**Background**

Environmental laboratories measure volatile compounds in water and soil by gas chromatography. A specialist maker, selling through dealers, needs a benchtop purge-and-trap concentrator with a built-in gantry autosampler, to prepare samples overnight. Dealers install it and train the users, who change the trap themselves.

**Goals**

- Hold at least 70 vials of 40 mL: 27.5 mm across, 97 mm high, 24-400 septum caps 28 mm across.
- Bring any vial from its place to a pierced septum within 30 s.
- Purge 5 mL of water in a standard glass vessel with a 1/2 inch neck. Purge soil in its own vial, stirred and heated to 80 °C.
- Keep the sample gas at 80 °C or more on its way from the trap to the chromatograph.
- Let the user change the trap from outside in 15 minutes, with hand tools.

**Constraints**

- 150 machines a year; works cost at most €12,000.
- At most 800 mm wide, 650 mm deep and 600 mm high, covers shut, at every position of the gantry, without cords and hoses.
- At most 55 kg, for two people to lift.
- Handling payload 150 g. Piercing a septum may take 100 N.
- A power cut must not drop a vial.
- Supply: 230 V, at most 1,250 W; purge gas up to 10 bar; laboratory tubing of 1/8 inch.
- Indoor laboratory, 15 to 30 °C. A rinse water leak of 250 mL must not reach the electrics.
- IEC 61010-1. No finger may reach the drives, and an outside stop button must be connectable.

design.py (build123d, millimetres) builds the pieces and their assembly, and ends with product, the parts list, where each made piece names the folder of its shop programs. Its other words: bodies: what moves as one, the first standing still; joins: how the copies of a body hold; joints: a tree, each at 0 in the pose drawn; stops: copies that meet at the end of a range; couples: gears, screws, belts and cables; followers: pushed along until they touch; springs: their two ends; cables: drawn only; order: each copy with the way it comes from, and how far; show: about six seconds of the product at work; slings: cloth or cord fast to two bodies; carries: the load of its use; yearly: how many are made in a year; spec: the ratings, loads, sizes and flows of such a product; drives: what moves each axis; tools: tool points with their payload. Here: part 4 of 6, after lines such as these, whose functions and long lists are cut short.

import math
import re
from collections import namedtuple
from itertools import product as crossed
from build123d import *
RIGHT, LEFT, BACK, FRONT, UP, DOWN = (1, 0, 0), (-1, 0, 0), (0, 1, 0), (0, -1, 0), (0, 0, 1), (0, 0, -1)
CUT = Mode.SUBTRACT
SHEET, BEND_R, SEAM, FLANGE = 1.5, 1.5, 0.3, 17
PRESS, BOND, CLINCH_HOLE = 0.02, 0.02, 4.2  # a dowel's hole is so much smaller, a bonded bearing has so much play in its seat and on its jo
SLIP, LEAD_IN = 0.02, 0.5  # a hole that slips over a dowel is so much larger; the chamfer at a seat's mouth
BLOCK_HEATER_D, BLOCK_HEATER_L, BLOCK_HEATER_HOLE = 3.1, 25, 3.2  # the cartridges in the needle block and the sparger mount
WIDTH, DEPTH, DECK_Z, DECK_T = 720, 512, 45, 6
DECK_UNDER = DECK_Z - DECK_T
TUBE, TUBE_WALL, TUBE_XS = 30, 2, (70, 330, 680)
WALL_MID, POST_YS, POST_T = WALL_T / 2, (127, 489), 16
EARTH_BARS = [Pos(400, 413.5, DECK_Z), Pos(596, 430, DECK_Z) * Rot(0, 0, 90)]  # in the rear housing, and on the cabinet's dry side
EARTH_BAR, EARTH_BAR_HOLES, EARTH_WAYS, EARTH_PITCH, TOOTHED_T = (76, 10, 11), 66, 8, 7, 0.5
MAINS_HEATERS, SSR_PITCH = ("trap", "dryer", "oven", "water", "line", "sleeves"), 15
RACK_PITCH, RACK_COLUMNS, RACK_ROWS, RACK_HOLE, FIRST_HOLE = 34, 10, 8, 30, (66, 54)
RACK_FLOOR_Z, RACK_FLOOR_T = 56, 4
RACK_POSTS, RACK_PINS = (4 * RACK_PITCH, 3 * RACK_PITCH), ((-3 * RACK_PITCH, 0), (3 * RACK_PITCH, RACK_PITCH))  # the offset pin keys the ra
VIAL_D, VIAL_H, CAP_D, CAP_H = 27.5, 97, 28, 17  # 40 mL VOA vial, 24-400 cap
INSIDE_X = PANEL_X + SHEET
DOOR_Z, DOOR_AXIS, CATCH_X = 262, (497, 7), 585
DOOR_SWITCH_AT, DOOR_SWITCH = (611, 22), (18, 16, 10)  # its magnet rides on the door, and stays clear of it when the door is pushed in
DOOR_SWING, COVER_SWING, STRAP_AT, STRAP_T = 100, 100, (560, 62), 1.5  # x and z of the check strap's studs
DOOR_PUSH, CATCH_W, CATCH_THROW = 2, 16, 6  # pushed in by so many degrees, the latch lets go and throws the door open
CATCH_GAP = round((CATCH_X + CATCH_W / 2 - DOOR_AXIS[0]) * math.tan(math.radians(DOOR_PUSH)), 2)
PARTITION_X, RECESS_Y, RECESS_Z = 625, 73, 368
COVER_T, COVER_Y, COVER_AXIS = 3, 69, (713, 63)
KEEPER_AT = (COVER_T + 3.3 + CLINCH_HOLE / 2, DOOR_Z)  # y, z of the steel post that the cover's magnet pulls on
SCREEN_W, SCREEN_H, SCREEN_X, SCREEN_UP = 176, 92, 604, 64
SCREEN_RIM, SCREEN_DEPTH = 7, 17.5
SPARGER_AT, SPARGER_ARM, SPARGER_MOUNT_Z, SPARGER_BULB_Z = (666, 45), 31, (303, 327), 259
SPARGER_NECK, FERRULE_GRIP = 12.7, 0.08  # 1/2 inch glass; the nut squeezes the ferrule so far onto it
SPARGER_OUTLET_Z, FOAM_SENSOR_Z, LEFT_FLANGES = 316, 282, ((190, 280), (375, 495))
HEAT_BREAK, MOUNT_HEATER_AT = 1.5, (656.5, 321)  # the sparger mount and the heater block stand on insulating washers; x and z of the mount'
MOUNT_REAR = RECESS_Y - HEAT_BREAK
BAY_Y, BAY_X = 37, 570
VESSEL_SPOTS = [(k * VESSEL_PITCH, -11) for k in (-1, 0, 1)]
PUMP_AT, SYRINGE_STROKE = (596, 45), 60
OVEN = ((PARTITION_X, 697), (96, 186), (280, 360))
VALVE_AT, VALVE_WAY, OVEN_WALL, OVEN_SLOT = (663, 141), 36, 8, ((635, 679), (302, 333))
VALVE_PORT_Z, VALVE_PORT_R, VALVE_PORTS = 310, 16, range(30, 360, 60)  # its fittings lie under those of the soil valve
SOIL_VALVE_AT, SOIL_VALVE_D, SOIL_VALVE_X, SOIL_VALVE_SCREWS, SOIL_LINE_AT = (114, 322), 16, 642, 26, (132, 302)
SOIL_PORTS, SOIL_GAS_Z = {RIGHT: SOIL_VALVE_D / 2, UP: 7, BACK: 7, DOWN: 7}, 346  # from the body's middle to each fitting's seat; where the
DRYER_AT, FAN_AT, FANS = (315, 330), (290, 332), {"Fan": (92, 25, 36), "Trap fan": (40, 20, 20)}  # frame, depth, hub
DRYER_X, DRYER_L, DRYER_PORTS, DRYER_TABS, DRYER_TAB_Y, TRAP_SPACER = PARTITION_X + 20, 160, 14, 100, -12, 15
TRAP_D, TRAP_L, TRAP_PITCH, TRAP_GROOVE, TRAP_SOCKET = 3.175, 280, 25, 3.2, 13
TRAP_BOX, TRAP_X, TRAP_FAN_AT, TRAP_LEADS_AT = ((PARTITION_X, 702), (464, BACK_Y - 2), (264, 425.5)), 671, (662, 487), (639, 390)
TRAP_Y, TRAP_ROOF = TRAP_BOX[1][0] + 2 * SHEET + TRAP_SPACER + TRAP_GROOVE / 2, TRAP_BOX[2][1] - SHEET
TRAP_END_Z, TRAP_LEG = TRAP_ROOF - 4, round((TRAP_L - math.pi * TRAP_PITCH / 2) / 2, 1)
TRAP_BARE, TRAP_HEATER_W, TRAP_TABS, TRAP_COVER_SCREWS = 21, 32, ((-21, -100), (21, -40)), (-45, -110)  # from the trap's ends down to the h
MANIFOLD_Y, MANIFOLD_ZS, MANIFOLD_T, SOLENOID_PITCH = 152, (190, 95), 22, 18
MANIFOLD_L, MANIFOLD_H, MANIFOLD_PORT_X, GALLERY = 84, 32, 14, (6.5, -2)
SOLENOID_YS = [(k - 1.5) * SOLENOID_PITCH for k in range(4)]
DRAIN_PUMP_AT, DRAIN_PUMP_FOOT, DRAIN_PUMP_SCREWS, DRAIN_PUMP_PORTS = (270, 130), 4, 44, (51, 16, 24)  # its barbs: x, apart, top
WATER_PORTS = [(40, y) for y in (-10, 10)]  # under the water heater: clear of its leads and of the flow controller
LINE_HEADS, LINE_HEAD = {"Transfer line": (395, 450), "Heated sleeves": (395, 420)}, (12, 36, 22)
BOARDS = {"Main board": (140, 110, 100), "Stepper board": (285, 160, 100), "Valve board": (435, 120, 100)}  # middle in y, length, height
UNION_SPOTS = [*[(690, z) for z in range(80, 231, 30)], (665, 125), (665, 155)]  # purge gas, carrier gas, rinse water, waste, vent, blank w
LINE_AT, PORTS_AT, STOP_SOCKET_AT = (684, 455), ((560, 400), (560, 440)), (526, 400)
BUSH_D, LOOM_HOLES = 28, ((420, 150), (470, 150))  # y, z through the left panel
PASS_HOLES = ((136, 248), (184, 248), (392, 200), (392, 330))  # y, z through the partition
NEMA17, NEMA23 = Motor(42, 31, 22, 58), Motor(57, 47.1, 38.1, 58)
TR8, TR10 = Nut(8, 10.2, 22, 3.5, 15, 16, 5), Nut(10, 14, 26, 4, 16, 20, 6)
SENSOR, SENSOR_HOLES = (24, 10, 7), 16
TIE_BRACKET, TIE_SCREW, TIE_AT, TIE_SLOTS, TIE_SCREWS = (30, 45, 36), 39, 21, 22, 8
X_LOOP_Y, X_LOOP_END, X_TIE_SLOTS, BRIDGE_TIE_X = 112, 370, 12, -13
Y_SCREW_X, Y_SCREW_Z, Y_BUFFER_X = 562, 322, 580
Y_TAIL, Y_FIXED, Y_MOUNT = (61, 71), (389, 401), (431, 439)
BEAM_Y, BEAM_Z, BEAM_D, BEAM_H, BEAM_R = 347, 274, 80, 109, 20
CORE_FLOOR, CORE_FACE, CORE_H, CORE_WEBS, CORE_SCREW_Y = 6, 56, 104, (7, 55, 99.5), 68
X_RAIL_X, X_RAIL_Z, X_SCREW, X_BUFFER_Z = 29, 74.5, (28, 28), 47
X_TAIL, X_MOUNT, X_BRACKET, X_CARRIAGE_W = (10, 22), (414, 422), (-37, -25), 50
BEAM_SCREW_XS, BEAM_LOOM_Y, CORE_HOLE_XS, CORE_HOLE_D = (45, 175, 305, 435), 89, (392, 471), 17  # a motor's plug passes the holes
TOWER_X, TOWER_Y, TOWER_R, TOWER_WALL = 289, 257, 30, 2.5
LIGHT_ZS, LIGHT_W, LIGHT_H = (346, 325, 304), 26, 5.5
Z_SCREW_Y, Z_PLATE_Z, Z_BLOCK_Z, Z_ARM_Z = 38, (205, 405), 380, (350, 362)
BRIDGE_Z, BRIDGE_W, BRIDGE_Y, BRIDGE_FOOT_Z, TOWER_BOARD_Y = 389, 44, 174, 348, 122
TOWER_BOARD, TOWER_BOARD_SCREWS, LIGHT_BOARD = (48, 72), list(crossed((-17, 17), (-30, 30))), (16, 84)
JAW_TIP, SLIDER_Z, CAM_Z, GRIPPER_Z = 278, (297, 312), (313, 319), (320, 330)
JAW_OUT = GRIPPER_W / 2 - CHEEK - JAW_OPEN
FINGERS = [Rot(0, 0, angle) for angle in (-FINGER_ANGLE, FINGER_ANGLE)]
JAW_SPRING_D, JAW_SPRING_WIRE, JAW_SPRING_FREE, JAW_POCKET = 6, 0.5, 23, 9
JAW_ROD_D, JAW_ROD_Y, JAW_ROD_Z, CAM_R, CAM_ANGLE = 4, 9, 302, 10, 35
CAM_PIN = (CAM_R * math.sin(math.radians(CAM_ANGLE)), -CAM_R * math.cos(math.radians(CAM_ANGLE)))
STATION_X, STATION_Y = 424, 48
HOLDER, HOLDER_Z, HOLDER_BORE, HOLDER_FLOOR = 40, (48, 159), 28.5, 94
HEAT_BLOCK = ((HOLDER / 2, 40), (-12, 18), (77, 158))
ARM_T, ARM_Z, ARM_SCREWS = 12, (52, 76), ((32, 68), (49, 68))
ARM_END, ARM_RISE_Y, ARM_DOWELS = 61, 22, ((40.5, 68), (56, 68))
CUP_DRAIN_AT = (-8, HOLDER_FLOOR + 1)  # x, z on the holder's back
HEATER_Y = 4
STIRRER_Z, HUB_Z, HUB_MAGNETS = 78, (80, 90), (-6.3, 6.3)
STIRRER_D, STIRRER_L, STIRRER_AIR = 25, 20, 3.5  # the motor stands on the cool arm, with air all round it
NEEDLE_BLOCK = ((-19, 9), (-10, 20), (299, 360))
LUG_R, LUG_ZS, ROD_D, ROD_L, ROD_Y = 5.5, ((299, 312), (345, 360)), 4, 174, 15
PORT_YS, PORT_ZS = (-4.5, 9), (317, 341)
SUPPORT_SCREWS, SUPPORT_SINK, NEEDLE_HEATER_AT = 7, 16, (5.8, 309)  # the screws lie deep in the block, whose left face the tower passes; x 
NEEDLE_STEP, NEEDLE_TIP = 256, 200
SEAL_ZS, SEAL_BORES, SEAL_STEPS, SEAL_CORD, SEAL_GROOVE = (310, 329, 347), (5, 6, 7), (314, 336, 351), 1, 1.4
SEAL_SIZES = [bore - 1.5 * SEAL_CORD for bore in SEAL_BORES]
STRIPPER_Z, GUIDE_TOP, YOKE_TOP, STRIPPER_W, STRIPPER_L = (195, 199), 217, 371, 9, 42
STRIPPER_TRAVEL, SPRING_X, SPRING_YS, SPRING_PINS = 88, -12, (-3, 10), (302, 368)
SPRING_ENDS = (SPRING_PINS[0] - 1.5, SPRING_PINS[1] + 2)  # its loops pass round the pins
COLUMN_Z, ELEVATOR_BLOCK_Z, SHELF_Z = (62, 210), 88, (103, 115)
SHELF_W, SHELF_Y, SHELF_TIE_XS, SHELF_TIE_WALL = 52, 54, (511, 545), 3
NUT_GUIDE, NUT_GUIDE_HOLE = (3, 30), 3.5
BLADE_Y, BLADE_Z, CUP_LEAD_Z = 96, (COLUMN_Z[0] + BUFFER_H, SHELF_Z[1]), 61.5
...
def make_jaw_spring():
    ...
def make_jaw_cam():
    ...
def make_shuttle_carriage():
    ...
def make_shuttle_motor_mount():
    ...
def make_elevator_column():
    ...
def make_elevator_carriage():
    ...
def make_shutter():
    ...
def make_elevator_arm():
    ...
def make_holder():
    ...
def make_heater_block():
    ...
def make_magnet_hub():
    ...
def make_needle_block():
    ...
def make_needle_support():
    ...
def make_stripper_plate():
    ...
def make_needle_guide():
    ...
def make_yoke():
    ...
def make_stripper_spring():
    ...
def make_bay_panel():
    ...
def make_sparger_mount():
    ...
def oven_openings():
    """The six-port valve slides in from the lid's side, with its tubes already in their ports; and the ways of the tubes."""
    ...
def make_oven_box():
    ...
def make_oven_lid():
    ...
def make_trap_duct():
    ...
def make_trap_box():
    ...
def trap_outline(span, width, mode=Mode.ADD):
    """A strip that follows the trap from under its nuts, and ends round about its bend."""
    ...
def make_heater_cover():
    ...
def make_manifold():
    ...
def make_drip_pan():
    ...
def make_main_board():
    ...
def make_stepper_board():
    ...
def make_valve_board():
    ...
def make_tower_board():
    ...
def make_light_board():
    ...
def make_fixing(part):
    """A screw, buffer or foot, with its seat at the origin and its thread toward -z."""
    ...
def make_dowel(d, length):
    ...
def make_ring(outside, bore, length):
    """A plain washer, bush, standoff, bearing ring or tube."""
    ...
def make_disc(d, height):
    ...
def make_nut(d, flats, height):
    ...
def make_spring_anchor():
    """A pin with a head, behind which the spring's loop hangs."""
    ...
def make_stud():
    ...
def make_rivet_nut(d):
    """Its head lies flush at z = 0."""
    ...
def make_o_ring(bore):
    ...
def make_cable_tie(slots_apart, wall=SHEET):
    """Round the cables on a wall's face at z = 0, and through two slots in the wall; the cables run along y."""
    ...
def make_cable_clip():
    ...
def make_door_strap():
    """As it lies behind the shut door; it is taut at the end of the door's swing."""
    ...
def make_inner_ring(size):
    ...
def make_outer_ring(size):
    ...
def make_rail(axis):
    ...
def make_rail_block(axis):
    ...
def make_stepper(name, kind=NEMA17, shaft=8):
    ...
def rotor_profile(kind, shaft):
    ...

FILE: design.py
def make_screw_rotor(axis):
    """A stepper's rotor with the lead screw that is its shaft."""
    frame, nut, lead, length, seat = STEPPERS[axis]
    d = nut.journal - BOND  # slips into its tail bearing, so that no press works through the motor's bearings
    journal = [(d, length), (d, length + 7.5), (d - 2 * LEAD_IN, length + 8), (0, length + 8)]
    with BuildPart() as rotor:
        revolved([*rotor_profile(NEMA17, nut.screw), (nut.screw, length - 0.5), (nut.screw - 1, length), *([(0, length)] if axis == "Shuttle" else journal)])
    return rotor.part


def make_y_rotor():
    with BuildPart() as rotor:
        revolved([*rotor_profile(NEMA23, 8), (8, 20.5), (7, 21), (0, 21)])
        block((3.5, 5), (-4, 4), (6, 21), mode=CUT)  # flat for the set screw
    return rotor.part


def make_y_screw():
    with BuildPart() as screw:
        end = Y_FIXED[1] - Y_TAIL[1] - 1
        revolved([(0, -15), (7, -15), (8, -14.5), (8, 7), (TR10.screw, 7), (TR10.screw, end), (TR10.journal, end), (TR10.journal, end + 7.5), (TR10.journal - 1, end + 8), (0, end + 8)])
        block((3.5, 5), (-4, 4), (-15, -4), mode=CUT)  # flat for the set screw
    return screw.part


def make_lead_nut(name, nut):
    with BuildPart() as body:
        rounds("z", (-nut.flange_t, 0), nut.flange)
        rounds("z", (0, nut.length - nut.flange_t), nut.body)
        rounds("z", (-nut.flange_t, nut.length), nut.screw + 0.06, mode=CUT)
        if name == "Elevator nut":
            rounds("z", (-nut.flange_t, 0), NUT_GUIDE_HOLE, [(x, 0) for x in pair(0, nut.circle)], CUT)
        else:
            holes(name)
    return body.part


def make_coupling():
    with BuildPart() as coupling:
        revolved([(8, 0), (11, 0), (11, 3), (20, 3), (20, 12), (17, 12), (17, 19), (20, 19), (20, 28), (8, 28)])
        holes("Coupling")
    return coupling.part


def make_small_motor(name, d, length, pilot):
    with BuildPart() as motor:
        rounds("z", (-length, 0), d)
        rounds("z", (0, 1.5), pilot)
        revolved([(0, -14.1), (8.2, -14.1), (8.2, -5.9), (3.05, -5.9), (3.05, 1.5), (0, 1.5)], CUT)
        holes(name)
    return motor.part


def make_small_rotor():
    with BuildPart() as rotor:
        revolved([(0, -14), (8, -14), (8, -6), (3, -6), (3, 11.7), (2.4, 12), (0, 12)])
        block((-2, 2), (1, 2), (3, 12), mode=CUT)  # flat for the set screw
    return rotor.part


def make_sensor():
    with BuildPart() as sensor:
        block(around(0, SENSOR[0]), around(0, SENSOR[1]), (0, SENSOR[2]), 2)
        rounds("z", (0, SENSOR[2]), 3.4, [(x, 0) for x in pair(0, SENSOR_HOLES)], CUT)
        block((-3, 3), (-2, 2), (SENSOR[2] - 0.5, SENSOR[2]), mode=CUT)
    return sensor.part


# ---------------------------------------------------------------- Bought units

def make_vial():
    with BuildPart() as vial:
        neck, bore = VIAL_H - CAP_H, VIAL_D - 2.4
        ribs = [point for z in (neck + 2, neck + 7, neck + 12) for point in ((CAP_D, z), (CAP_D - 1.2, z + 0.8), (CAP_D - 1.2, z + 1.6), (CAP_D, z + 2.4))]
        revolved([(0, 0), (VIAL_D - 3, 0), (VIAL_D, 1.5), (VIAL_D, neck - 5), (22, neck - 1), (22, neck), (CAP_D, neck), *ribs, (CAP_D, VIAL_H - 0.8), (CAP_D - 1.6, VIAL_H), (15, VIAL_H),
                  (15, VIAL_H - 1.5), (3.4, VIAL_H - 1.5), (3.4, VIAL_H - 4), (17.5, VIAL_H - 4), (17.5, neck - 2), (bore, neck - 6), (bore, 2), (0, 2)])  # the septum is drawn pierced
    return vial.part


def make_needle():
    with BuildPart() as needle, about("Needle"):
        top = NEEDLE_BLOCK[2][1]
        levels = [GUIDE_TOP + STRIPPER_TRAVEL, *[z + 3 for z in PORT_ZS], top - 6.5]  # each step ends over its port, which leaves a ring of room there
        shank = [(bore - 0.05, z) for bore, *ends in zip(SEAL_BORES, levels, levels[1:]) for z in ends]
        revolved([(0, NEEDLE_TIP), (2, NEEDLE_TIP + 3), (2, NEEDLE_STEP), (3.2, NEEDLE_STEP + 1.5), (3.2, levels[0]), *shank, (10, top - 6.5), (10, top), (0, top)])
        hexagon((top, top + 4), 11)
        for root, bore, (low, high) in zip(SEAL_SIZES, SEAL_BORES, [around(z, SEAL_GROOVE) for z in SEAL_ZS]):  # grooves for the O-rings
            revolved([(root, low), (bore, low), (bore, high), (root, high)], CUT)
        rounds("z", (NEEDLE_TIP + 4, PORT_ZS[1] + 1), 1, mode=CUT)  # inner passage
        revolved([(2, NEEDLE_STEP + 3), (2.6, NEEDLE_STEP + 3), (2.6, PORT_ZS[0] + 1), (2, PORT_ZS[0] + 1)], CUT)  # outer passage
        rounds("y", (-3, 3), 0.8, [(0, NEEDLE_TIP + 5), (0, PORT_ZS[1])], CUT)
        for span in ((-3, -1.05), (1.05, 3)):
            rounds("y", span, 0.8, [(0, NEEDLE_STEP + 4), (0, PORT_ZS[0])], CUT)
    return needle.part


def make_fitting(d, length, flats, head):
    """A hollow screw that seals on the face with the PTFE ring under its head, and grips a tube with its ferrule; it is bored through, so that the tube can pass."""
    with BuildPart() as fitting:
        rounds("z", (-length, 0), d)
        rounds("z", (0, 0.5), flats - 0.1)
        hexagon((0.5, head), flats)
        rounds("z", (-length, head), 1.6, mode=CUT)
    return fitting.part


def make_ferrule_nut():
    """It presses the ferrule against the floor of the sparger mount; its head stands 1 mm off."""
    with BuildPart() as nut:
        rounds("z", (-6.5, 1), 16)
        hexagon((1, 9), 19)
        rounds("z", (-6.5, 9), 13, mode=CUT)
    return nut.part


def make_union():
    """A bulkhead union; a tube of 1/8 inch goes through its nut and ferrule to the socket's floor at z = 4."""
    with BuildPart() as union:
        end = 4 + TRAP_SOCKET
        rounds("z", (-14, 0), 8)
        hexagon((0, 4), 13)
        rounds("z", (4, 8), 8)
        hexagon((8, end), 11)
        rounds("z", (-14, end), 1.6, mode=CUT)
        rounds("z", (4, end), TRAP_D, mode=CUT)
    return union.part


def make_gland():
    with BuildPart() as gland:
        rounds("z", (-14, 8), 20)
        hexagon((0, 4), 24)
        hexagon((8, 18), 24)
        revolved([(0, 18), (23, 18), (21, 22), (16, 25), (0, 25)])
        rounds("z", (-14, 25), 12, mode=CUT)
    return gland.part


def make_stop_socket():
    with BuildPart() as socket:  # M12, A-coded to IEC 61076-2-101
        rounds("z", (-12, 0), 16)
        hexagon((0, 3), 19)
        rounds("z", (3, 13), 15)
        rounds("z", (4, 13), 12, mode=CUT)
    return socket.part


def make_link_plug():
    with BuildPart() as plug:
        revolved([(0, -8), (12, -8), (12, 0), (15, 0), (15, 10), (13, 10), (13, 24), (11, 26), (0, 26)])
    return plug.part


def make_sparger():
    with BuildPart() as sparger:
        neck, bend, middle = SPARGER_MOUNT_Z[0] + 10 - SPARGER_BULB_Z, -123, SPARGER_ARM / 2
        for wall, mode in ((0, Mode.ADD), (1.2, CUT)):
            w = 2 * wall
            revolved([(0, bend), (6 - w, bend), (14 - w, bend + 5), (14 - w, 0), (SPARGER_NECK - w, 0), (SPARGER_NECK - w, neck), (0, neck)], mode)
            Sphere(13.5 - wall, mode=mode)
            with Locations((SPARGER_ARM, 0, 0)):
                revolved([(0, bend), (6 - w, bend), (14 - w, bend + 5), (14 - w, -33), (6 - w, -28), (6 - w, -5), (0, -5)], mode)
            with BuildSketch(Plane.XY.offset(bend)) as bore:
                Circle(3 - wall)
            add(revolve(bore.sketch, Axis((middle, 0, bend), FRONT), 180, mode=Mode.PRIVATE), mode=mode)
            if not wall:
                rounds("x", (5, SPARGER_ARM - 5), 3, [(0, -37)])
    return sparger.part


def make_drain_valve():
    with BuildPart() as valve:
        block(around(0, 22), (-20, 0), around(0, 34), 2, "y")
        block(around(0, 16), (-23, -20), around(0, 18), 2, "y")
        rounds("z", (17, 20), 6, [(0, -8)])
        holes("Drain valve")
    return valve.part


def make_vent_valve():
    with BuildPart() as valve:
        block((0, 16), around(0, 28), around(0, 18), 2, "x")
        rounds("x", (16, 40), 16)
        rounds("y", around(0, 42), 7, [(8, 0)])
        rounds("z", (0, 16), 7, [(8, 0)])
        holes("Vent valve")
    return valve.part


def make_drain_pump():
    with BuildPart() as pump:  # foot, motor, head and two barbs
        x, apart, top = DRAIN_PUMP_PORTS
        block((0, DRAIN_PUMP_FOOT), around(0, DRAIN_PUMP_SCREWS + 10), around(0, 30), 5, "x")
        rounds("x", (DRAIN_PUMP_FOOT, x - 11), 28)
        rounds("x", around(x, 22), 32)
        rounds("z", (0, top), 4, [(x, y) for y in pair(0, apart)])
        holes("Drain pump")
    return pump.part


def valve_seats(name):
    """The seats of a valve's fittings, in its own coordinates."""
    if name == "Soil valve":
        return [facing(Vector(SOIL_VALVE_X - PARTITION_X + SHEET, 0, 0) + Vector(way) * out, way) for way, out in SOIL_PORTS.items()]
    return [Rot(0, 0, angle) * facing((VALVE_PORT_R, 0, VALVE_PORT_Z - OVEN[2][1]), RIGHT) for angle in VALVE_PORTS]


def valve_ports(name, passage):
    """A spot face, a thread and a passage for each fitting."""
    with Locations(*valve_seats(name)):
        revolved([(0, 2), (9, 2), (9, 0), (5, 0), (5, -4), (1.6, -4), (1.6, -passage), (0, -passage)], CUT)


def make_soil_valve():
    with BuildPart() as valve:  # its body lies in the oven, its coil outside on a stem
        body = around(SOIL_VALVE_X - PARTITION_X + SHEET, SOIL_VALVE_D)
        block((-3, 0), around(0, 18), around(0, SOIL_VALVE_SCREWS + 8), 3, "x")
        rounds("x", (-8, body[0]), 10)
        for span in ((-30, -8), body):
            rounds("x", span, SOIL_VALVE_D)
        valve_ports("Soil valve", 5)
        holes("Soil valve")
    return valve.part


def make_pressure_regulator():
    with BuildPart() as regulator:
        block((0, 28), around(0, 30), around(0, 30), 2, "x")
        rounds("x", (28, 48), 24)
        rounds("x", (48, 54), 8)
        rounds("z", around(0, 42), 8, [(14, y) for y in pair(0, 14)])
        holes("Pressure regulator")
    return regulator.part


def make_line_head(name):
    """The terminal box of a heated line, whose sleeve is drawn among the tubes."""
    with BuildPart() as head:
        block((0, LINE_HEAD[0]), around(0, LINE_HEAD[1]), around(0, LINE_HEAD[2]), 2, "x")
        holes(name)
    return head.part


def make_display():
    with BuildPart() as display:
        block(around(0, SCREEN_W), around(0, SCREEN_H), (-SHEET, 0), 3.7)
        block(around(0, SCREEN_W + 2 * SCREEN_RIM), around(0, SCREEN_H + 12), (-SHEET - 4, -SHEET), 3)
        block(around(0, 150), around(0, 76), (-SCREEN_DEPTH, -SHEET - 4), 3)
    return display.part


def make_syringe_pump():
    with BuildPart() as pump:
        block(around(0, 46), (0, 70), (0, 210), 2)
        block(around(0, 50), (-12, 2), (0, 4), 2)
        block(around(0, 30), (-31, 0), (180, 206), 3, "y")
        rounds("z", (100, 180), 27, [(0, -16)])
        rounds("z", (103, 178), 23.1, [(0, -16)], CUT)
        rounds("z", (100, 103), 6.1, [(0, -16)], CUT)
        block(around(0, 10.1), (0, 12), (78 - SYRINGE_STROKE, 90), mode=CUT)
        holes("Syringe pump")
    return pump.part


def make_plunger():
    with BuildPart() as plunger:
        rounds("z", (168, 178), 23, [(0, -16)])
        rounds("z", (90, 168), 6, [(0, -16)])
        block(around(0, 10), (-23, 11.9), (78, 90))
    return plunger.part


def make_standard_doser():
    with BuildPart() as doser:
        block(around(0, 64), (-22, 0), around(0, 24), 2)
        rounds("z", (12, 34), 12, VESSEL_SPOTS)
        rounds("z", (-12, -3), 12, VESSEL_SPOTS, CUT)
        holes("Standard doser")
    return doser.part


def make_standard_vessel():
    with BuildPart() as vessel:
        revolved([(8, 8), (12, 8), (12, 0), (18, 0), (18, -12), (16, -12), (16, -86), (12, -93), (0, -95), (0, -93.5), (11, -91.5), (13.6, -86), (13.6, -4), (8, -2)])
    return vessel.part


def make_six_port_valve():
    with BuildPart() as valve:
        rounds("z", (-56, 0), 34)
        block(around(0, 44), around(0, 66), (0, 2), 4)
        rounds("z", (2, 25), 20)
        block(around(0, 44), around(0, 44), (25, 95), 4)
        revolved([(0, -52.1), (12.1, -52.1), (12.1, -35.9), (6.1, -35.9), (6.1, 50.1), (0, 50.1)], CUT)
        valve_ports("Six-port valve", VALVE_PORT_R - 5)
        holes("Six-port valve")
    return valve.part


def make_valve_rotor():
    with BuildPart() as rotor:
        revolved([(0, -52), (12, -52), (12, -36), (6, -36), (6, 50), (0, 50)])
        with PolarLocations(0, 3):
            block((4.7, 7), (-4, 4), around(VALVE_PORT_Z - OVEN[2][1], 1), mode=CUT)
    return rotor.part


def make_oven_liner():
    with BuildPart() as liner, about("Oven liner"):  # open toward the lid
        (back, front), (near, far), (low, top) = OVEN
        block((back + 3, front + BEND_R), (near + SHEET, far - SHEET), (low + SHEET, top - SHEET))
        block((back + OVEN_WALL + 1, front + BEND_R), (near + OVEN_WALL, far - OVEN_WALL), (low + OVEN_WALL, top - OVEN_WALL), mode=CUT)
        for y in pair(VALVE_AT[1], 56):  # ways past the box's nuts
            block((back, VALVE_AT[0] + 4), around(y, 8), (top - 3.2, top), mode=CUT)
        for ys in ((near, near + 3.2), (far - 3.2, far)):
            block((back, front - 5), ys, around((low + top) / 2, 8), mode=CUT)
        oven_openings()
        holes("Oven liner", 1)
    return liner.part


def make_lid_liner():
    with BuildPart() as liner, about("Lid liner"):  # plugs the liner's mouth, and the slot behind the valve
        (back, front), (near, far), (low, top) = OVEN
        inset = OVEN_WALL + SEAM
        block((front - 5, front + BEND_R), (near + inset, far - inset), (low + inset, top - inset))
        block((VALVE_AT[0] + 10, front + BEND_R), around(VALVE_AT[1], VALVE_WAY - 2 * SEAM), (top - inset - 2, top - SHEET))
        rounds("z", (low, top), VALVE_WAY, [VALVE_AT], CUT)
    return liner.part


def make_sorbent_trap():
    with BuildPart() as trap:  # its two ends are at z = 0
        for d, mode in ((TRAP_D, Mode.ADD), (2.7, CUT)):
            rounds("z", (-TRAP_LEG, 0), d, [(x, 0) for x in pair(0, TRAP_PITCH)], mode)
            with BuildSketch(Plane.XY.offset(-TRAP_LEG)) as section, Locations((-TRAP_PITCH / 2, 0)):
                Circle(d / 2)
            add(revolve(section.sketch, Axis((0, 0, -TRAP_LEG), FRONT), 180, mode=Mode.PRIVATE), mode=mode)
    return trap.part


def make_trap_heater():
    with BuildPart() as heater:  # its grooves are open under the bend, so that the trap can drop out of its unions
        groove = around(0, TRAP_GROOVE)
        plate = (groove[0] - SHEET, groove[0])
        trap_outline(plate, TRAP_HEATER_W)
        trap_outline(groove, TRAP_PITCH - TRAP_GROOVE)
        for side in (-1, 1):
            block((side * (TRAP_PITCH + TRAP_GROOVE) / 2, side * TRAP_HEATER_W / 2), groove, (-TRAP_LEG, -TRAP_BARE))
        for x, z in TRAP_TABS:  # thin tabs, which stand on ceramic spacers
            block(around(x, 10), plate, around(z, 10))
        holes("Trap heater")
    return heater.part


def make_moisture_trap():
    with BuildPart() as trap:  # inlet and outlet on top, the dry gas's inlet under it
        x, (low, top) = DRYER_X - PARTITION_X, around(0, DRYER_L)
        rounds("z", (low + 12, top - 16), 12, [(x, 0)])
        for z in pair(0, DRYER_TABS):  # thin tabs, which stand on ceramic spacers
            block((TRAP_SPACER, TRAP_SPACER + SHEET), (DRYER_TAB_Y - 5, 3), around(z, 10))
        holes("Moisture trap")
        block(around(x, 12), around(0, DRYER_PORTS + 10), (top - 16, top), 2)
        with Locations((x, 0, 0)):
            hexagon((low, low + 12), 11)
            rounds("z", (low, top - 8), 2.2, mode=CUT)
            rounds("y", around(0, DRYER_PORTS + 2), 2.2, [(0, top - 9)], CUT)
            rounds("z", (top - 9, top), 1.6, [(0, y) for y in pair(0, DRYER_PORTS)], CUT)
    return trap.part


def make_fan(name):
    frame, depth, hub = FANS[name]
    with BuildPart() as fan:
        block(around(0, frame), around(0, frame), (0, depth), 3)
        rounds("z", (0, depth), frame - 4, mode=CUT)
        rounds("z", (0, depth - 2), hub)
        with PolarLocations(0, 4, 45):
            block((hub / 2 - 3, frame / 2 - 1), (-1.5, 1.5), (0, 2.5))
        with PolarLocations(0, 7):
            chord = frame // 8
            prism("x", (hub / 2 - 3, frame / 2 - 5), [(-chord, 5), (1.5 - chord, 5), (chord, depth - 4), (chord - 1.5, depth - 4)])
        holes(name)
    return fan.part


def make_solenoid():
    with BuildPart() as solenoid:
        revolved([(0, -10.5), (4, -10.5), (4, -6), (10, -6), (10, 0), (16, 0), (16, 30), (14, 31), (0, 31)])
        block(around(0, 6), around(0, 8), (31, 36))
    return solenoid.part


def make_flow_controller():
    with BuildPart() as controller:
        block((0, 25), around(0, 76), (-50, -22))
        block((0, 25), around(0, 70), (-22, 50), 2)
        rounds("y", around(0, 96), 11, [(12.5, -36)])
        holes("Flow controller")
    return controller.part


def make_water_heater():
    with BuildPart() as heater:
        rounds("z", around(0, 150), 50, [(32, 0)])
        rounds("z", (-85, -75), 10, WATER_PORTS)
        for z in pair(0, 100):
            block((0, 12), around(0, 20), around(z, 14))
        holes("Water heater")
    return heater.part


def make_power_supply():
    with BuildPart() as supply:
        block(around(0, 215), around(0, 30), (0, 115))
        block(around(0, 243), around(0, 30), (0, 5), 3)
        block((-107.5, -95), (-15, -3), (8, 107), mode=CUT)
        slots("y", (14, 15), 60, 3, [(x, z) for x in (-40, 40) for z in range(25, 100, 12)])
        holes("Power supply")
    return supply.part


def relay_x(heater):
    return (MAINS_HEATERS.index(heater) - (len(MAINS_HEATERS) - 1) / 2) * SSR_PITCH


def make_heater_relays():
    with BuildPart() as relays:
        block(around(0, 112), around(0, 60), (0, 4), 3)
        for heater in MAINS_HEATERS:
            block(around(relay_x(heater), SSR_PITCH - 1), (-28, 18), (4, 34), 1)
        block(around(0, 88), (20, 29), (4, 16), 1)  # terminals for the heaters' neutral and earth
        holes("Heater relays")
    return relays.part


def make_stop_relay():
    with BuildPart() as relay:
        block(around(0, 30), around(0, 72), (0, 5), 3)
        block(around(0, 30), around(0, 50), (5, 48), 2)
        holes("Stop relay")
    return relay.part


def make_mains_inlet():
    with BuildPart() as inlet:  # IEC 60320 C14
        block(around(0, 48), around(0, 56), (0, 3), 4)
        block(around(0, 27.5), around(0, 47.5), (-32, 0), 2)
        prism("z", (-13, 3), [(-12, 4), (-12, 16), (-8, 20.5), (8, 20.5), (12, 16), (12, 4)], CUT)
        for x, y in ((-7, 10), (0, 14), (7, 10)):
            block(around(x, 2), around(y, 4), (-13, 0))
        block(around(0, 19), (-21, -9), (3, 6), 1)
        holes("Mains inlet")
    return inlet.part


def make_earth_lug():
    with BuildPart() as lug:
        slots("z", (0, 1), 20, 8, [(-6, 0)], mode=Mode.ADD)
        rounds("x", (-18, -8), 4, [(0, 2.2)])
        holes("Earth lug")
    return lug.part


def make_earth_bar():
    with BuildPart() as bar:
        block(around(0, EARTH_BAR[0]), around(0, EARTH_BAR[1]), (0, EARTH_BAR[2]), 1)
        holes("Earth bar")
    return bar.part


def make_data_port():
    with BuildPart() as socket:  # D-sub 9
        block(around(0, 31), around(0, 12.5), (0, 1), 1)
        prism("z", (1, 7), [(-8.4, -4, 2), (8.4, -4, 2), (7, 4, 2), (-7, 4, 2)])
        block(around(0, 18.5), around(0, 10.5), (-10, 0), 2)
        rounds("z", (0, 1), 3.2, [(x, 0) for x in pair(0, 25)], CUT)
    return socket.part


def make_door_catch():
    with BuildPart() as catch:
        block(around(0, CATCH_W), (CATCH_GAP, 30), (0, 12))
        block(around(0, 29), (18, 28), (0, 4), 2)
        block(around(0, 10.2), (0, 24), (2.9, 10.1), mode=CUT)
        holes("Door catch")
    return catch.part


def make_catch_plunger():
    with BuildPart() as plunger:  # with the magnet in its nose
        block(around(0, 10), (0, 20), (3, 10))
    return plunger.part


def make_door_switch():
    with BuildPart() as switch:
        block(around(0, DOOR_SWITCH[0]), around(0, DOOR_SWITCH[1]), (0, DOOR_SWITCH[2]), 1)
        holes("Door switch")
    return switch.part


def make_door_magnet():
    with BuildPart() as magnet:  # on the door's inner face, in the switch's coordinates
        face = SHEET - DOOR_SWITCH_AT[1]
        block(around(0, 16), (face, face + 5), (2, DOOR_SWITCH[2]))
    return magnet.part


# ---------------------------------------------------------------- Copies

def on_manifolds(point, way):
    return [facing((PARTITION_X + point[0], MANIFOLD_Y + point[1], z + point[2]), way) for z in MANIFOLD_ZS]


def pivot_frames(name, axis, across):
    """A door's lower and upper pivot block, with z from the door's edge inward."""
    return [facing((*axis, z), way, across) for z, way in zip(PIVOT_ZS[name], (UP, DOWN))]


TRAP_HEATERS = ("Moisture trap", "Trap heater")

def clinch_frames(panel):
    """Behind the panel, under each screw that goes into it."""
    grips = {"Deck": DECK_T, "Mains inlet": 3, "Fan": 25, "Standard doser": 22, "Drain valve": 20, "Six-port valve": 2, "Optical sensor": SENSOR[2], "Soil valve": 3 + SHEET, "": 0,
             "Drain pump": DRAIN_PUMP_FOOT, **dict.fromkeys(TRAP_HEATERS, TRAP_SPACER + SHEET), **dict.fromkeys(LINE_HEADS, LINE_HEAD[0])}
    return [frame * Pos(0, 0, -grips.get(f.through[0], SHEET) - SHEET) * Rot(180, 0, 0) for f in FIXINGS.values() if f.into == panel for frame in f.frames]


PIVOTS = [*pivot_frames("Door", DOOR_AXIS, RIGHT), *pivot_frames("Sparger cover", COVER_AXIS, LEFT)]
JAWS = [Rot(0, 0, 0), Rot(0, 0, 180)]
SPARE_VIAL = (FIRST_HOLE[0] + (RACK_COLUMNS - 1) * RACK_PITCH, FIRST_HOLE[1] + (RACK_ROWS - 1) * RACK_PITCH)
UNIONS = [facing((x, DEPTH, z), BACK) for x, z in UNION_SPOTS]
LINE_OUTLET, SPARGER_OUTLET = facing((LINE_AT[0], DEPTH, LINE_AT[1]), BACK), facing((SPARGER_AT[0], MOUNT_REAR, SPARGER_OUTLET_Z), BACK)
STOP_SOCKET = facing((STOP_SOCKET_AT[0], DEPTH, STOP_SOCKET_AT[1]), BACK)
NEEDLE_HEATER, MOUNT_HEATER = facing((NEEDLE_HEATER_AT[0], NEEDLE_BLOCK[1][1], NEEDLE_HEATER_AT[1]), BACK, unit=STATION), facing((MOUNT_HEATER_AT[0], MOUNT_REAR, MOUNT_HEATER_AT[1]), BACK)
COPIES = {
    "Cross tube": [Pos(x - TUBE_XS[0], 0, 0) * place("Cross tube") for x in TUBE_XS],
    "Wall post": [Pos(WALL_MID, y, DECK_Z) for y in POST_YS],
    "Rack post": [RACK * Pos(x, y, RACK_FLOOR_Z) for x, y in crossed(pair(0, 2 * RACK_POSTS[0]), pair(0, 2 * RACK_POSTS[1]))],
    "Rack pin": [RACK * Pos(x, y, DECK_Z) for x, y in RACK_PINS],
    "Pivot block": PIVOTS,
    "Earth lug": [place("Earth lug"), *[frame * Pos(0, 0, TOOTHED_T) for frame in EARTH_STUDS.values()]],
    "Earth bar": EARTH_BARS,
    "Stud": [frame * Pos(0, 0, -SHEET) for frame in EARTH_STUDS.values()],
    "Weld stud": list(STRAP_STUDS.values()),
    "Rivet nut M4": [frame * Pos(0, 0, -DECK_T) for frame in FIXINGS["deck"].frames],
    "Rivet nut M5": FIXINGS["feet"].frames,
    "Nut": [frame * Pos(0, 0, -grip - 2.4) for key, grip in (("ports", 1 + SHEET), ("panel tie bracket", 2 * SHEET), ("trap fan", FANS["Trap fan"][1] + SHEET)) for frame in FIXINGS[key].frames],
    "Panel pin": [Pos(*at, DECK_UNDER) for pins in PANEL_PINS.values() for at in pins],
    "Tie bracket": TIE_BRACKETS,
    "Cable tie": [frame * facing((0, 0, TIE_AT), BACK, UP if n == 1 else RIGHT) for n, frame in enumerate(TIE_BRACKETS)],
    "Short cable tie": [facing((X_LOOP_END, X_LOOP_Y, SHEET), UP, BACK, BEAM), facing((TOWER_X + BRIDGE_TIE_X, BEAM_Y + X_LOOP_Y, BRIDGE_FOOT_Z + SHEET), UP, BACK)],
    "Shelf cable tie": [facing((x, SHELF_Y, sum(SHELF_Z) / 2), FRONT, UP) for x in SHELF_TIE_XS],
    "Shutter spacer": [frame * Pos(0, 0, -SHUTTER_T - SHUTTER_SPACER) for frame in FIXINGS["shutter"].frames],
    "Trap union": [facing((x, TRAP_Y, TRAP_ROOF), DOWN) for x in pair(TRAP_X, TRAP_PITCH)],
    "Valve fitting": [place(name) * seat for name in ("Soil valve", "Six-port valve") for seat in valve_seats(name)],
    "Stripper spring": [STATION * Pos(SPRING_X, y, SPRING_ENDS[0]) * Rot(0, 0, 90) for y in SPRING_YS],
    "Lower spring pin": [facing((NEEDLE_BLOCK[0][0], y, SPRING_PINS[0]), RIGHT, unit=STATION) for y in SPRING_YS],
    "Upper spring pin": [facing((STRIPPER_W / 2, y, SPRING_PINS[1]), LEFT, unit=STATION) for y in SPRING_YS],
    "Trap spacer": [frame * Pos(0, 0, -SHEET - TRAP_SPACER) for name in TRAP_HEATERS for frame in FIXINGS[name].frames],
    "Heat break washer": [*[facing((x, -ARM_T / 2, z), FRONT, unit=STATION) for x, z in ARM_SCREWS], *[frame * Pos(0, 0, -SHEET - HEAT_BREAK) for frame in FIXINGS["sparger mount"].frames]],
    "Hinge pin": [frame * Pos(0, 0, -8) for frame in PIVOTS],
    "Hinge washer": [Pos(*axis, DECK_Z) for axis in (DOOR_AXIS, COVER_AXIS)],
    "Y block": [RAILS["Y"][1] * Pos(x, 0, 0) for x in RAILS["Y"][3]],
    "Motor plate": [place("Motor plate"), ELEVATOR_AXIS * Pos(0, 0, COLUMN_Z[1])],
    "Tail plate": [place("Tail plate"), ELEVATOR_AXIS * Pos(0, 0, COLUMN_Z[0])],
    "Bearing 685": [Z_AXIS * Pos(0, 0, Z_PLATE_Z[0] - 5), ELEVATOR_AXIS * Pos(0, 0, COLUMN_Z[0] - 5)],
    "Bearing 686": [facing((Y_SCREW_X, Y_TAIL[1], Y_SCREW_Z), FRONT), facing((X_TAIL[1], *X_SCREW), LEFT, unit=BEAM)],
    "Optical sensor": [sensor[0] for sensor in SENSORS.values()],
    "Jaw": [TOWER * turn * Pos(0, 0, JAW_ROD_Z) for turn in JAWS],
    "Jaw pad": [TOWER * turn * finger * Pos(CAP_D / 2, 0, JAW_TIP) for turn in JAWS for finger in FINGERS],
    "Jaw spring": [TOWER * turn * facing((JAW_OUT - JAW_POCKET, 0, JAW_ROD_Z), RIGHT) for turn in JAWS],
    "Jaw rod": [facing((-22.5, y, JAW_ROD_Z), RIGHT, unit=TOWER) for y in (-JAW_ROD_Y, JAW_ROD_Y)],
    "Cam pin": [TOWER * turn * Pos(*CAM_PIN, SLIDER_Z[1] - 4) for turn in JAWS],
    "Small magnet": [*[STATION * Pos(x, 0, HUB_Z[1] - 3) for x in HUB_MAGNETS], facing((PARTITION_X + 4, COVER_T, KEEPER_AT[1]), BACK)],
    "Stripper rod": [STATION * Pos(0, y, STRIPPER_Z[0]) for y in (-ROD_Y, ROD_Y)],
    "Rod bush": [STATION * Pos(0, y, z) for z in (NEEDLE_BLOCK[2][0], NEEDLE_BLOCK[2][1] - 10) for y in (-ROD_Y, ROD_Y)],
    "Needle fitting": [*[facing((NEEDLE_BLOCK[0][1], y, z), RIGHT, unit=STATION) for y, z in crossed(PORT_YS, PORT_ZS)], facing((CUP_DRAIN_AT[0], HOLDER / 2, CUP_DRAIN_AT[1]), BACK, unit=STATION)],
    "Solenoid valve": [frame for y in SOLENOID_YS for frame in on_manifolds((MANIFOLD_T, y, GALLERY[1]), RIGHT)],
    "Manifold": [Pos(PARTITION_X, MANIFOLD_Y, z) for z in MANIFOLD_ZS],
    "Top fitting": [frame for y in SOLENOID_YS for frame in on_manifolds((MANIFOLD_PORT_X, y, MANIFOLD_H / 2), UP)],
    "Front fitting": on_manifolds((GALLERY[0], -MANIFOLD_L / 2, GALLERY[1]), FRONT),
    "Rear fitting": on_manifolds((GALLERY[0], MANIFOLD_L / 2, GALLERY[1]), BACK),
    "Mount fitting": [Pos(*SPARGER_AT, SPARGER_MOUNT_Z[1]), SPARGER_OUTLET],
    "Standard vessel": [place("Standard doser") * Pos(x, y, -12) for x, y in VESSEL_SPOTS],
    "Standoff": [*[facing((PARTITION_X, y, z), LEFT) for name in BOARDS for x, y, z in board_seats(name)], *[TOWER * Pos(x, TOWER_BOARD_Y + y, BRIDGE_Z) for x, y in TOWER_BOARD_SCREWS],
                 facing((PARTITION_X - SHEET, *KEEPER_AT), RIGHT)],
    "Clinch nut": [frame for panel in CLINCHED for frame in clinch_frames(panel)],
    "Cable sleeve": [facing((x, CORE_FACE - 0.5, X_SCREW[1]), BACK, unit=BEAM) for x in CORE_HOLE_XS],
    "Cable bush": [*[facing((INSIDE_X, *at), RIGHT) for at in LOOM_HOLES], *[facing((PARTITION_X - SHEET, *at), LEFT) for at in PASS_HOLES]],
    "Data port": [facing((x, DEPTH, z), BACK) for x, z in PORTS_AT],
}
FIXING_NAMES = {"ISO4762": "Cap screw", "ISO7380": "Button screw", "ISO10642": "Countersunk screw", "ISO4026": "Set screw", "TAPPING": "Tapping screw"}


def fixing_name(part):
    """Every size that rides on a moving body is bought locked; the acrylic cover's screws by a nylon patch, as an adhesive would craze it."""
    special = {FIXINGS["plugs"].part: " with PTFE sealant", FIXINGS["cover pivots"].part: " with nylon patch"}
    coat = special.get(part) or " with thread lock" * any(f.part == part and f.body != "frame" and part.startswith("ISO") for f in FIXINGS.values())
    return {BUFFER: "Buffer", FOOT: "Foot", SHOULDER: "Shoulder screw with thread lock"}.get(part) or f"{FIXING_NAMES[part.split()[0]]} {part.split()[1]}{coat}"


def copies(name, piece):
    return [frame * piece for frame in COPIES[name]]


def fixings(part):
    """All copies of one kind of screw."""
    piece = make_fixing(part)
    return [frame * piece for f in FIXINGS.values() if f.part == part for frame in f.frames]


def screws(key):
    """The names of one fixing's copies."""
    part, before = FIXINGS[key].part, list(FIXINGS)[:list(FIXINGS).index(key)]
    first = 1 + sum(len(FIXINGS[k].frames) for k in before if FIXINGS[k].part == part)
    return [f"{fixing_name(part)}-{first + n}" for n in range(len(FIXINGS[key].frames))]


def dowels(d, length):
    """All copies of one size of dowel."""
    piece = make_dowel(d, length)
    return [frame * Pos(0, 0, pins.proud - length) * piece for pins in DOWELS.values() if pins[:2] == (d, length) for frame in pins.frames]


def dowel_name(pins):
    return f"Dowel {pins.d}x{pins.length}"


def dowels_at(key):
    """The names of one joint's dowels."""
    pins, before = DOWELS[key], list(DOWELS)[:list(DOWELS).index(key)]
    first = 1 + sum(len(DOWELS[k].frames) for k in before if DOWELS[k][:2] == pins[:2])
    return [f"{dowel_name(pins)}-{first + n}" for n in range(len(pins.frames))]


if __name__ == "__main__":
    light_bar, vial, tube_fitting, small_fitting = make_light_bar(), make_vial(), make_fitting(6, 4.5, 8, 7), make_fitting(5, 3.5, 7, 6)
    block_heater = make_disc(BLOCK_HEATER_D, BLOCK_HEATER_L)
    assembly = Compound(children=[
        place("Skirt") * make_skirt(),  # Skirt-1
        place("Rear strip") * make_rear_strip(),  # Rear strip-1
        place("Deck") * make_deck(),  # Deck-1
        place("Rail bar") * make_rail_bar(),  # Rail bar-1
        place("Inner wall") * make_inner_wall(),  # Inner wall-1
        place("Outer wall") * make_outer_wall(),  # Outer wall-1
        place("Wall cap") * make_wall_cap(),  # Wall cap-1
        place("Rear housing") * make_rear_housing(),  # Rear housing-1
        place("Housing back") * make_housing_back(),  # Housing back-1
        place("Rack plate") * make_rack_plate(),  # Rack plate-1
        place("Rack shell") * make_rack_shell(),  # Rack shell-1
        place("Rack floor") * make_rack_floor(),  # Rack floor-1
        place("Hood") * make_hood(),  # Hood-1
        place("Left panel") * make_left_panel(),  # Left panel-1
        place("Slot strip") * make_slot_strip(),  # Slot strip-1
        place("Front panel") * make_front_panel(),  # Front panel-1
        place("Panel frame") * make_panel_frame(),  # Panel frame-1
        place("Screen brace") * make_screen_brace(),  # Screen brace-1
        place("Door") * make_door(),  # Door-1
        place("Sparger cover") * make_sparger_cover(),  # Sparger cover-1
        place("Partition") * make_partition(),  # Partition-1
        place("Sparger wall") * make_sparger_wall(),  # Sparger wall-1

        place("Cabinet back") * make_cabinet_back(),  # Cabinet back-1
        place("Trap door") * make_trap_door(),  # Trap door-1
        place("Bay panel") * make_bay_panel(),  # Bay panel-1
        place("Y spine") * make_y_spine(),  # Y spine-1
        place("Y bed") * make_y_bed(),  # Y bed-1
        place("Y tail block") * make_y_tail_block(),  # Y tail block-1
        place("Y bearing block") * make_y_bearing_block(),  # Y bearing block-1
        place("Bearing retainer") * make_bearing_retainer(),  # Bearing retainer-1
        place("Y motor mount") * make_y_motor_mount(),  # Y motor mount-1
        place("Y carriage") * make_y_carriage(),  # Y carriage-1
        place("Y nut bracket") * make_y_nut_bracket(),  # Y nut bracket-1
        place("Support tongue") * make_support_tongue(),  # Support tongue-1
        place("Beam core") * make_beam_core(),  # Beam core-1
        place("Upper cover") * make_upper_cover(),  # Upper cover-1
        place("Lower cover") * make_lower_cover(),  # Lower cover-1
        place("Cable duct") * make_cable_duct(),  # Cable duct-1
        place("Left end plate") * make_left_end_plate(),  # Left end plate-1
        place("Right end plate") * make_right_end_plate(),  # Right end plate-1
        place("X tail block") * make_x_tail_block(),  # X tail block-1
        place("X motor mount") * make_x_motor_mount(),  # X motor mount-1
        place("X carriage") * make_x_carriage(),  # X carriage-1
        place("X nut bracket") * make_x_nut_bracket(),  # X nut bracket-1
        place("Tower shell") * make_tower_shell(),  # Tower shell-1
        place("Cap bar") * make_cap_bar(),  # Cap bar-1
        place("Light holder") * make_light_holder(),  # Light holder-1
        place("Tower cap") * make_tower_cap(),  # Tower cap-1
        place("Z plate") * make_z_plate(),  # Z plate-1
        place("Z carriage") * make_z_carriage(),  # Z carriage-1
        place("Cable bridge") * make_cable_bridge(),  # Cable bridge-1
        place("Gripper body") * make_gripper_body(),  # Gripper body-1
        place("Jaw cam") * make_jaw_cam(),  # Jaw cam-1
        place("Shuttle carriage") * make_shuttle_carriage(),  # Shuttle carriage-1
        place("Shuttle motor mount") * make_shuttle_motor_mount(),  # Shuttle motor mount-1
        place("Elevator column") * make_elevator_column(),  # Elevator column-1
        place("Elevator carriage") * make_elevator_carriage(),  # Elevator carriage-1
        place("Shutter") * make_shutter(),  # Shutter-1
        place("Elevator arm") * make_elevator_arm(),  # Elevator arm-1
        place("Holder") * make_holder(),  # Holder-1
        place("Heater block") * make_heater_block(),  # Heater block-1
        place("Magnet hub") * make_magnet_hub(),  # Magnet hub-1
        place("Needle block") * make_needle_block(),  # Needle block-1
        place("Needle support") * make_needle_support(),  # Needle support-1
        place("Stripper plate") * make_stripper_plate(),  # Stripper plate-1
        place("Needle guide") * make_needle_guide(),  # Needle guide-1
        place("Yoke") * make_yoke(),  # Yoke-1
        place("Sparger mount") * make_sparger_mount(),  # Sparger mount-1
        place("Oven box") * make_oven_box(),  # Oven box-1
        place("Oven lid") * make_oven_lid(),  # Oven lid-1
        place("Trap duct") * make_trap_duct(),  # Trap duct-1
        place("Trap box") * make_trap_box(),  # Trap box-1
        place("Heater cover") * make_heater_cover(),  # Heater cover-1
        place("Drip pan") * make_drip_pan(),  # Drip pan-1
        place("Main board") * make_main_board(),  # Main board-1
        place("Stepper board") * make_stepper_board(),  # Stepper board-1
        place("Valve board") * make_valve_board(),  # Valve board-1
        place("Tower board") * make_tower_board(),  # Tower board-1
        place("Light board") * make_light_board(),  # Light board-1
        *copies("Cross tube", make_cross_tube()),  # Cross tube
        *copies("Wall post", make_wall_post()),  # Wall post
        *copies("Rack post", make_rack_post()),  # Rack post
        *copies("Pivot block", make_pivot_block()),  # Pivot block
        *copies("Motor plate", make_motor_plate()),  # Motor plate
        *copies("Tail plate", make_tail_plate()),  # Tail plate
        *copies("Jaw", make_jaw()),  # Jaw
        *copies("Manifold", make_manifold()),  # Manifold
        *copies("Tie bracket", make_tie_bracket()),  # Tie bracket
        *copies("Earth bar", make_earth_bar()),  # Earth bar
        TOWER * Pos(0, 0, LIGHT_ZS[0]) * light_bar,  # Green light bar-1
        TOWER * Pos(0, 0, LIGHT_ZS[1]) * light_bar,  # Yellow light bar-1
        TOWER * Pos(0, 0, LIGHT_ZS[2]) * light_bar,  # Red light bar-1
        *copies("Stripper spring", make_stripper_spring()),  # Stripper spring
        *copies("Jaw spring", make_jaw_spring()),  # Jaw spring
        place("Y rail") * make_rail("Y"),  # Y rail-1
        *copies("Y block", make_rail_block("Y")),  # Y block
        place("Support rail") * make_rail("Support"),  # Support rail-1
        place("Support block") * make_rail_block("Support"),  # Support block-1
        place("X rail") * make_rail("X"),  # X rail-1
        place("X block") * make_rail_block("X"),  # X block-1
        place("Z rail") * make_rail("Z"),  # Z rail-1
        place("Z block") * make_rail_block("Z"),  # Z block-1
        place("Elevator rail") * make_rail("Elevator"),  # Elevator rail-1
        place("Elevator block") * make_rail_block("Elevator"),  # Elevator block-1
        place("Shuttle rail") * make_rail("Shuttle"),  # Shuttle rail-1
        place("Shuttle block") * make_rail_block("Shuttle"),  # Shuttle block-1
        place("Y motor") * make_stepper("Y motor", NEMA23),  # Y motor-1
        place("Y motor") * make_y_rotor(),  # Y rotor-1
        place("Coupling") * make_coupling(),  # Coupling-1
        place("Y screw") * make_y_screw(),  # Y screw-1
        place("Y nut") * make_lead_nut("Y nut", TR10),  # Y nut-1
        place("X motor") * make_stepper("X motor", shaft=TR10.screw),  # X motor-1
        place("X motor") * make_screw_rotor("X"),  # X screw-1
        place("X nut") * make_lead_nut("X nut", TR10),  # X nut-1
        place("Z motor") * make_stepper("Z motor", shaft=TR8.screw),  # Z motor-1
        place("Z motor") * make_screw_rotor("Z"),  # Z screw-1
        place("Z nut") * make_lead_nut("Z nut", TR8),  # Z nut-1
        place("Elevator motor") * make_stepper("Elevator motor", shaft=TR8.screw),  # Elevator motor-1
        place("Elevator motor") * make_screw_rotor("Elevator"),  # Elevator screw-1
        place("Elevator nut") * make_lead_nut("Elevator nut", TR8),  # Elevator nut-1
        place("Shuttle motor") * make_stepper("Shuttle motor", shaft=TR8.screw),  # Shuttle motor-1
        place("Shuttle motor") * make_screw_rotor("Shuttle"),  # Shuttle screw-1
        place("Shuttle nut") * make_lead_nut("Shuttle nut", TR8),  # Shuttle nut-1
        *copies("Bearing 685", make_inner_ring("685")),  # Inner ring 685
        *copies("Bearing 685", make_outer_ring("685")),  # Outer ring 685
        *copies("Bearing 686", make_inner_ring("686")),  # Inner ring 686
        *copies("Bearing 686", make_outer_ring("686")),  # Outer ring 686
        place("Y screw") * make_inner_ring("608"),  # Inner ring 608-1
        place("Y screw") * make_outer_ring("608"),  # Outer ring 608-1
        place("Grip motor") * make_small_motor("Grip motor", 16, 40, 5.5),  # Grip motor-1
        place("Grip motor") * make_small_rotor(),  # Grip rotor-1
        place("Stirrer motor") * make_small_motor("Stirrer motor", STIRRER_D, STIRRER_L, 7),  # Stirrer motor-1
        place("Stirrer motor") * make_small_rotor(),  # Stirrer rotor-1
        place("Needle") * make_needle(),  # Needle-1
        place("Sparger") * make_sparger(),  # Sparger-1
        place("Drain valve") * make_drain_valve(),  # Drain valve-1
        place("Display") * make_display(),  # Display-1
        place("Syringe pump") * make_syringe_pump(),  # Syringe pump-1
        place("Standard doser") * make_standard_doser(),  # Standard doser-1
        place("Six-port valve") * make_six_port_valve(),  # Six-port valve-1
        place("Oven liner") * make_oven_liner(),  # Oven liner-1
        place("Lid liner") * make_lid_liner(),  # Lid liner-1
        place("Soil valve") * make_soil_valve(),  # Soil valve-1
        place("Pressure regulator") * make_pressure_regulator(),  # Pressure regulator-1
        place("Transfer line") * make_line_head("Transfer line"),  # Transfer line-1
        place("Heated sleeves") * make_line_head("Heated sleeves"),  # Heated sleeves-1
        place("Fan") * make_fan("Fan"),  # Fan-1
        place("Trap fan") * make_fan("Trap fan"),  # Trap fan-1
        place("Drain pump") * make_drain_pump(),  # Drain pump-1
        place("Flow controller") * make_flow_controller(),  # Flow controller-1
        place("Water heater") * make_water_heater(),  # Water heater-1
        place("Power supply") * make_power_supply(),  # Power supply-1
        place("Heater relays") * make_heater_relays(),  # Heater relays-1
        place("Stop relay") * make_stop_relay(),  # Stop relay-1
        place("Mains inlet") * make_mains_inlet(),  # Mains inlet-1
        place("Door catch") * make_door_catch(),  # Door catch-1
        place("Door catch") * make_catch_plunger(),  # Catch plunger-1
        place("Door switch") * make_door_switch(),  # Door switch-1
        place("Door switch") * make_door_magnet(),  # Door magnet-1
        place("Vent valve") * make_vent_valve(),  # Vent valve-1
        place("Syringe pump") * make_plunger(),  # Plunger-1
        place("Six-port valve") * make_valve_rotor(),  # Valve rotor-1
        place("Trap heater") * make_trap_heater(),  # Trap heater-1
        place("Sorbent trap") * make_sorbent_trap(),  # Sorbent trap-1
        *copies("Trap union", make_union()),  # Trap union
        place("Moisture trap") * make_moisture_trap(),  # Moisture trap-1
        *copies("Trap spacer", make_ring(7, 3.3, TRAP_SPACER)),  # Trap spacer
        facing((*SPARGER_AT, SPARGER_MOUNT_Z[0]), DOWN) * make_ferrule_nut(),  # Ferrule nut-1
        Pos(*SPARGER_AT, SPARGER_MOUNT_Z[0] + 6.5) * make_ring(15, SPARGER_NECK - FERRULE_GRIP, 3.5),  # Sparger ferrule-1
        place("Sparger") * Pos(SPARGER_ARM, 0, -13) * make_ring(4, 1.6, 8),  # Arm stopper-1
        STATION * Pos(0, 0, SEAL_ZS[0]) * make_o_ring(SEAL_SIZES[0]),  # Lower needle seal-1
        STATION * Pos(0, 0, SEAL_ZS[1]) * make_o_ring(SEAL_SIZES[1]),  # Middle needle seal-1
        STATION * Pos(0, 0, SEAL_ZS[2]) * make_o_ring(SEAL_SIZES[2]),  # Upper needle seal-1
        *copies("Heat break washer", make_ring(9, 4.3, HEAT_BREAK)),  # Heat break washer
        STATION * Pos(HEAT_BLOCK[0][1] - 4, HEATER_Y, HEAT_BLOCK[2][0] + 7) * make_disc(6, 74),  # Cartridge heater-1
        NEEDLE_HEATER * Pos(0, 0, -BLOCK_HEATER_L) * block_heater,  # Needle heater-1
        MOUNT_HEATER * Pos(0, 0, -BLOCK_HEATER_L) * block_heater,  # Mount heater-1
        *copies("Shutter spacer", make_ring(7, 3.2, SHUTTER_SPACER)),  # Shutter spacer
        *copies("Lower spring pin", make_dowel(2, 14)),  # Lower spring pin
        *copies("Upper spring pin", make_spring_anchor()),  # Upper spring pin
        *copies("Earth lug", make_earth_lug()),  # Earth lug
        *[frame * Pos(0, 0, -TOOTHED_T) * make_ring(8, 4.3, TOOTHED_T) for frame in COPIES["Earth lug"]],  # Toothed washer
        *[frame * Pos(0, 0, TOOTHED_T + 1) * make_nut(4, 7, 3.2) for frame in EARTH_STUDS.values()],  # Earth nut
        *copies("Stud", make_stud()),  # Stud
        *copies("Weld stud", make_stud()),  # Weld stud
        Pos(STRAP_AT[0], BAY_Y / 2, STRAP_AT[1]) * make_door_strap(),  # Door strap-1
        *[frame * Pos(0, 0, STRAP_T) * make_nut(4, 7, 5) for frame in STRAP_STUDS.values()],  # Lock nut
        *copies("Nut", make_nut(3, 5.5, 2.4)),  # Nut
        *copies("Rivet nut M4", make_rivet_nut(4)),  # Rivet nut M4
        *copies("Rivet nut M5", make_rivet_nut(5)),  # Rivet nut M5
        *copies("Panel pin", make_dowel(4, 12)),  # Panel pin
        *copies("Cable tie", make_cable_tie(TIE_SLOTS)),  # Cable tie
        *copies("Short cable tie", make_cable_tie(X_TIE_SLOTS)),  # Short cable tie
        *copies("Shelf cable tie", make_cable_tie(SHELF_Z[1] - SHELF_Z[0] + 2, SHELF_TIE_WALL)),  # Shelf cable tie
        facing((STATION_X + ARM_END - ARM_T, BLADE[0] - 12, CUP_LEAD_Z), LEFT) * make_cable_clip(),  # Cable clip-1
        LINE_OUTLET * make_gland(),  # Line gland-1
        LINE_OUTLET * Pos(0, 0, -SHEET - 10) * make_nut(20, 30, 10),  # Gland nut-1
        STOP_SOCKET * make_stop_socket(),  # Stop socket-1
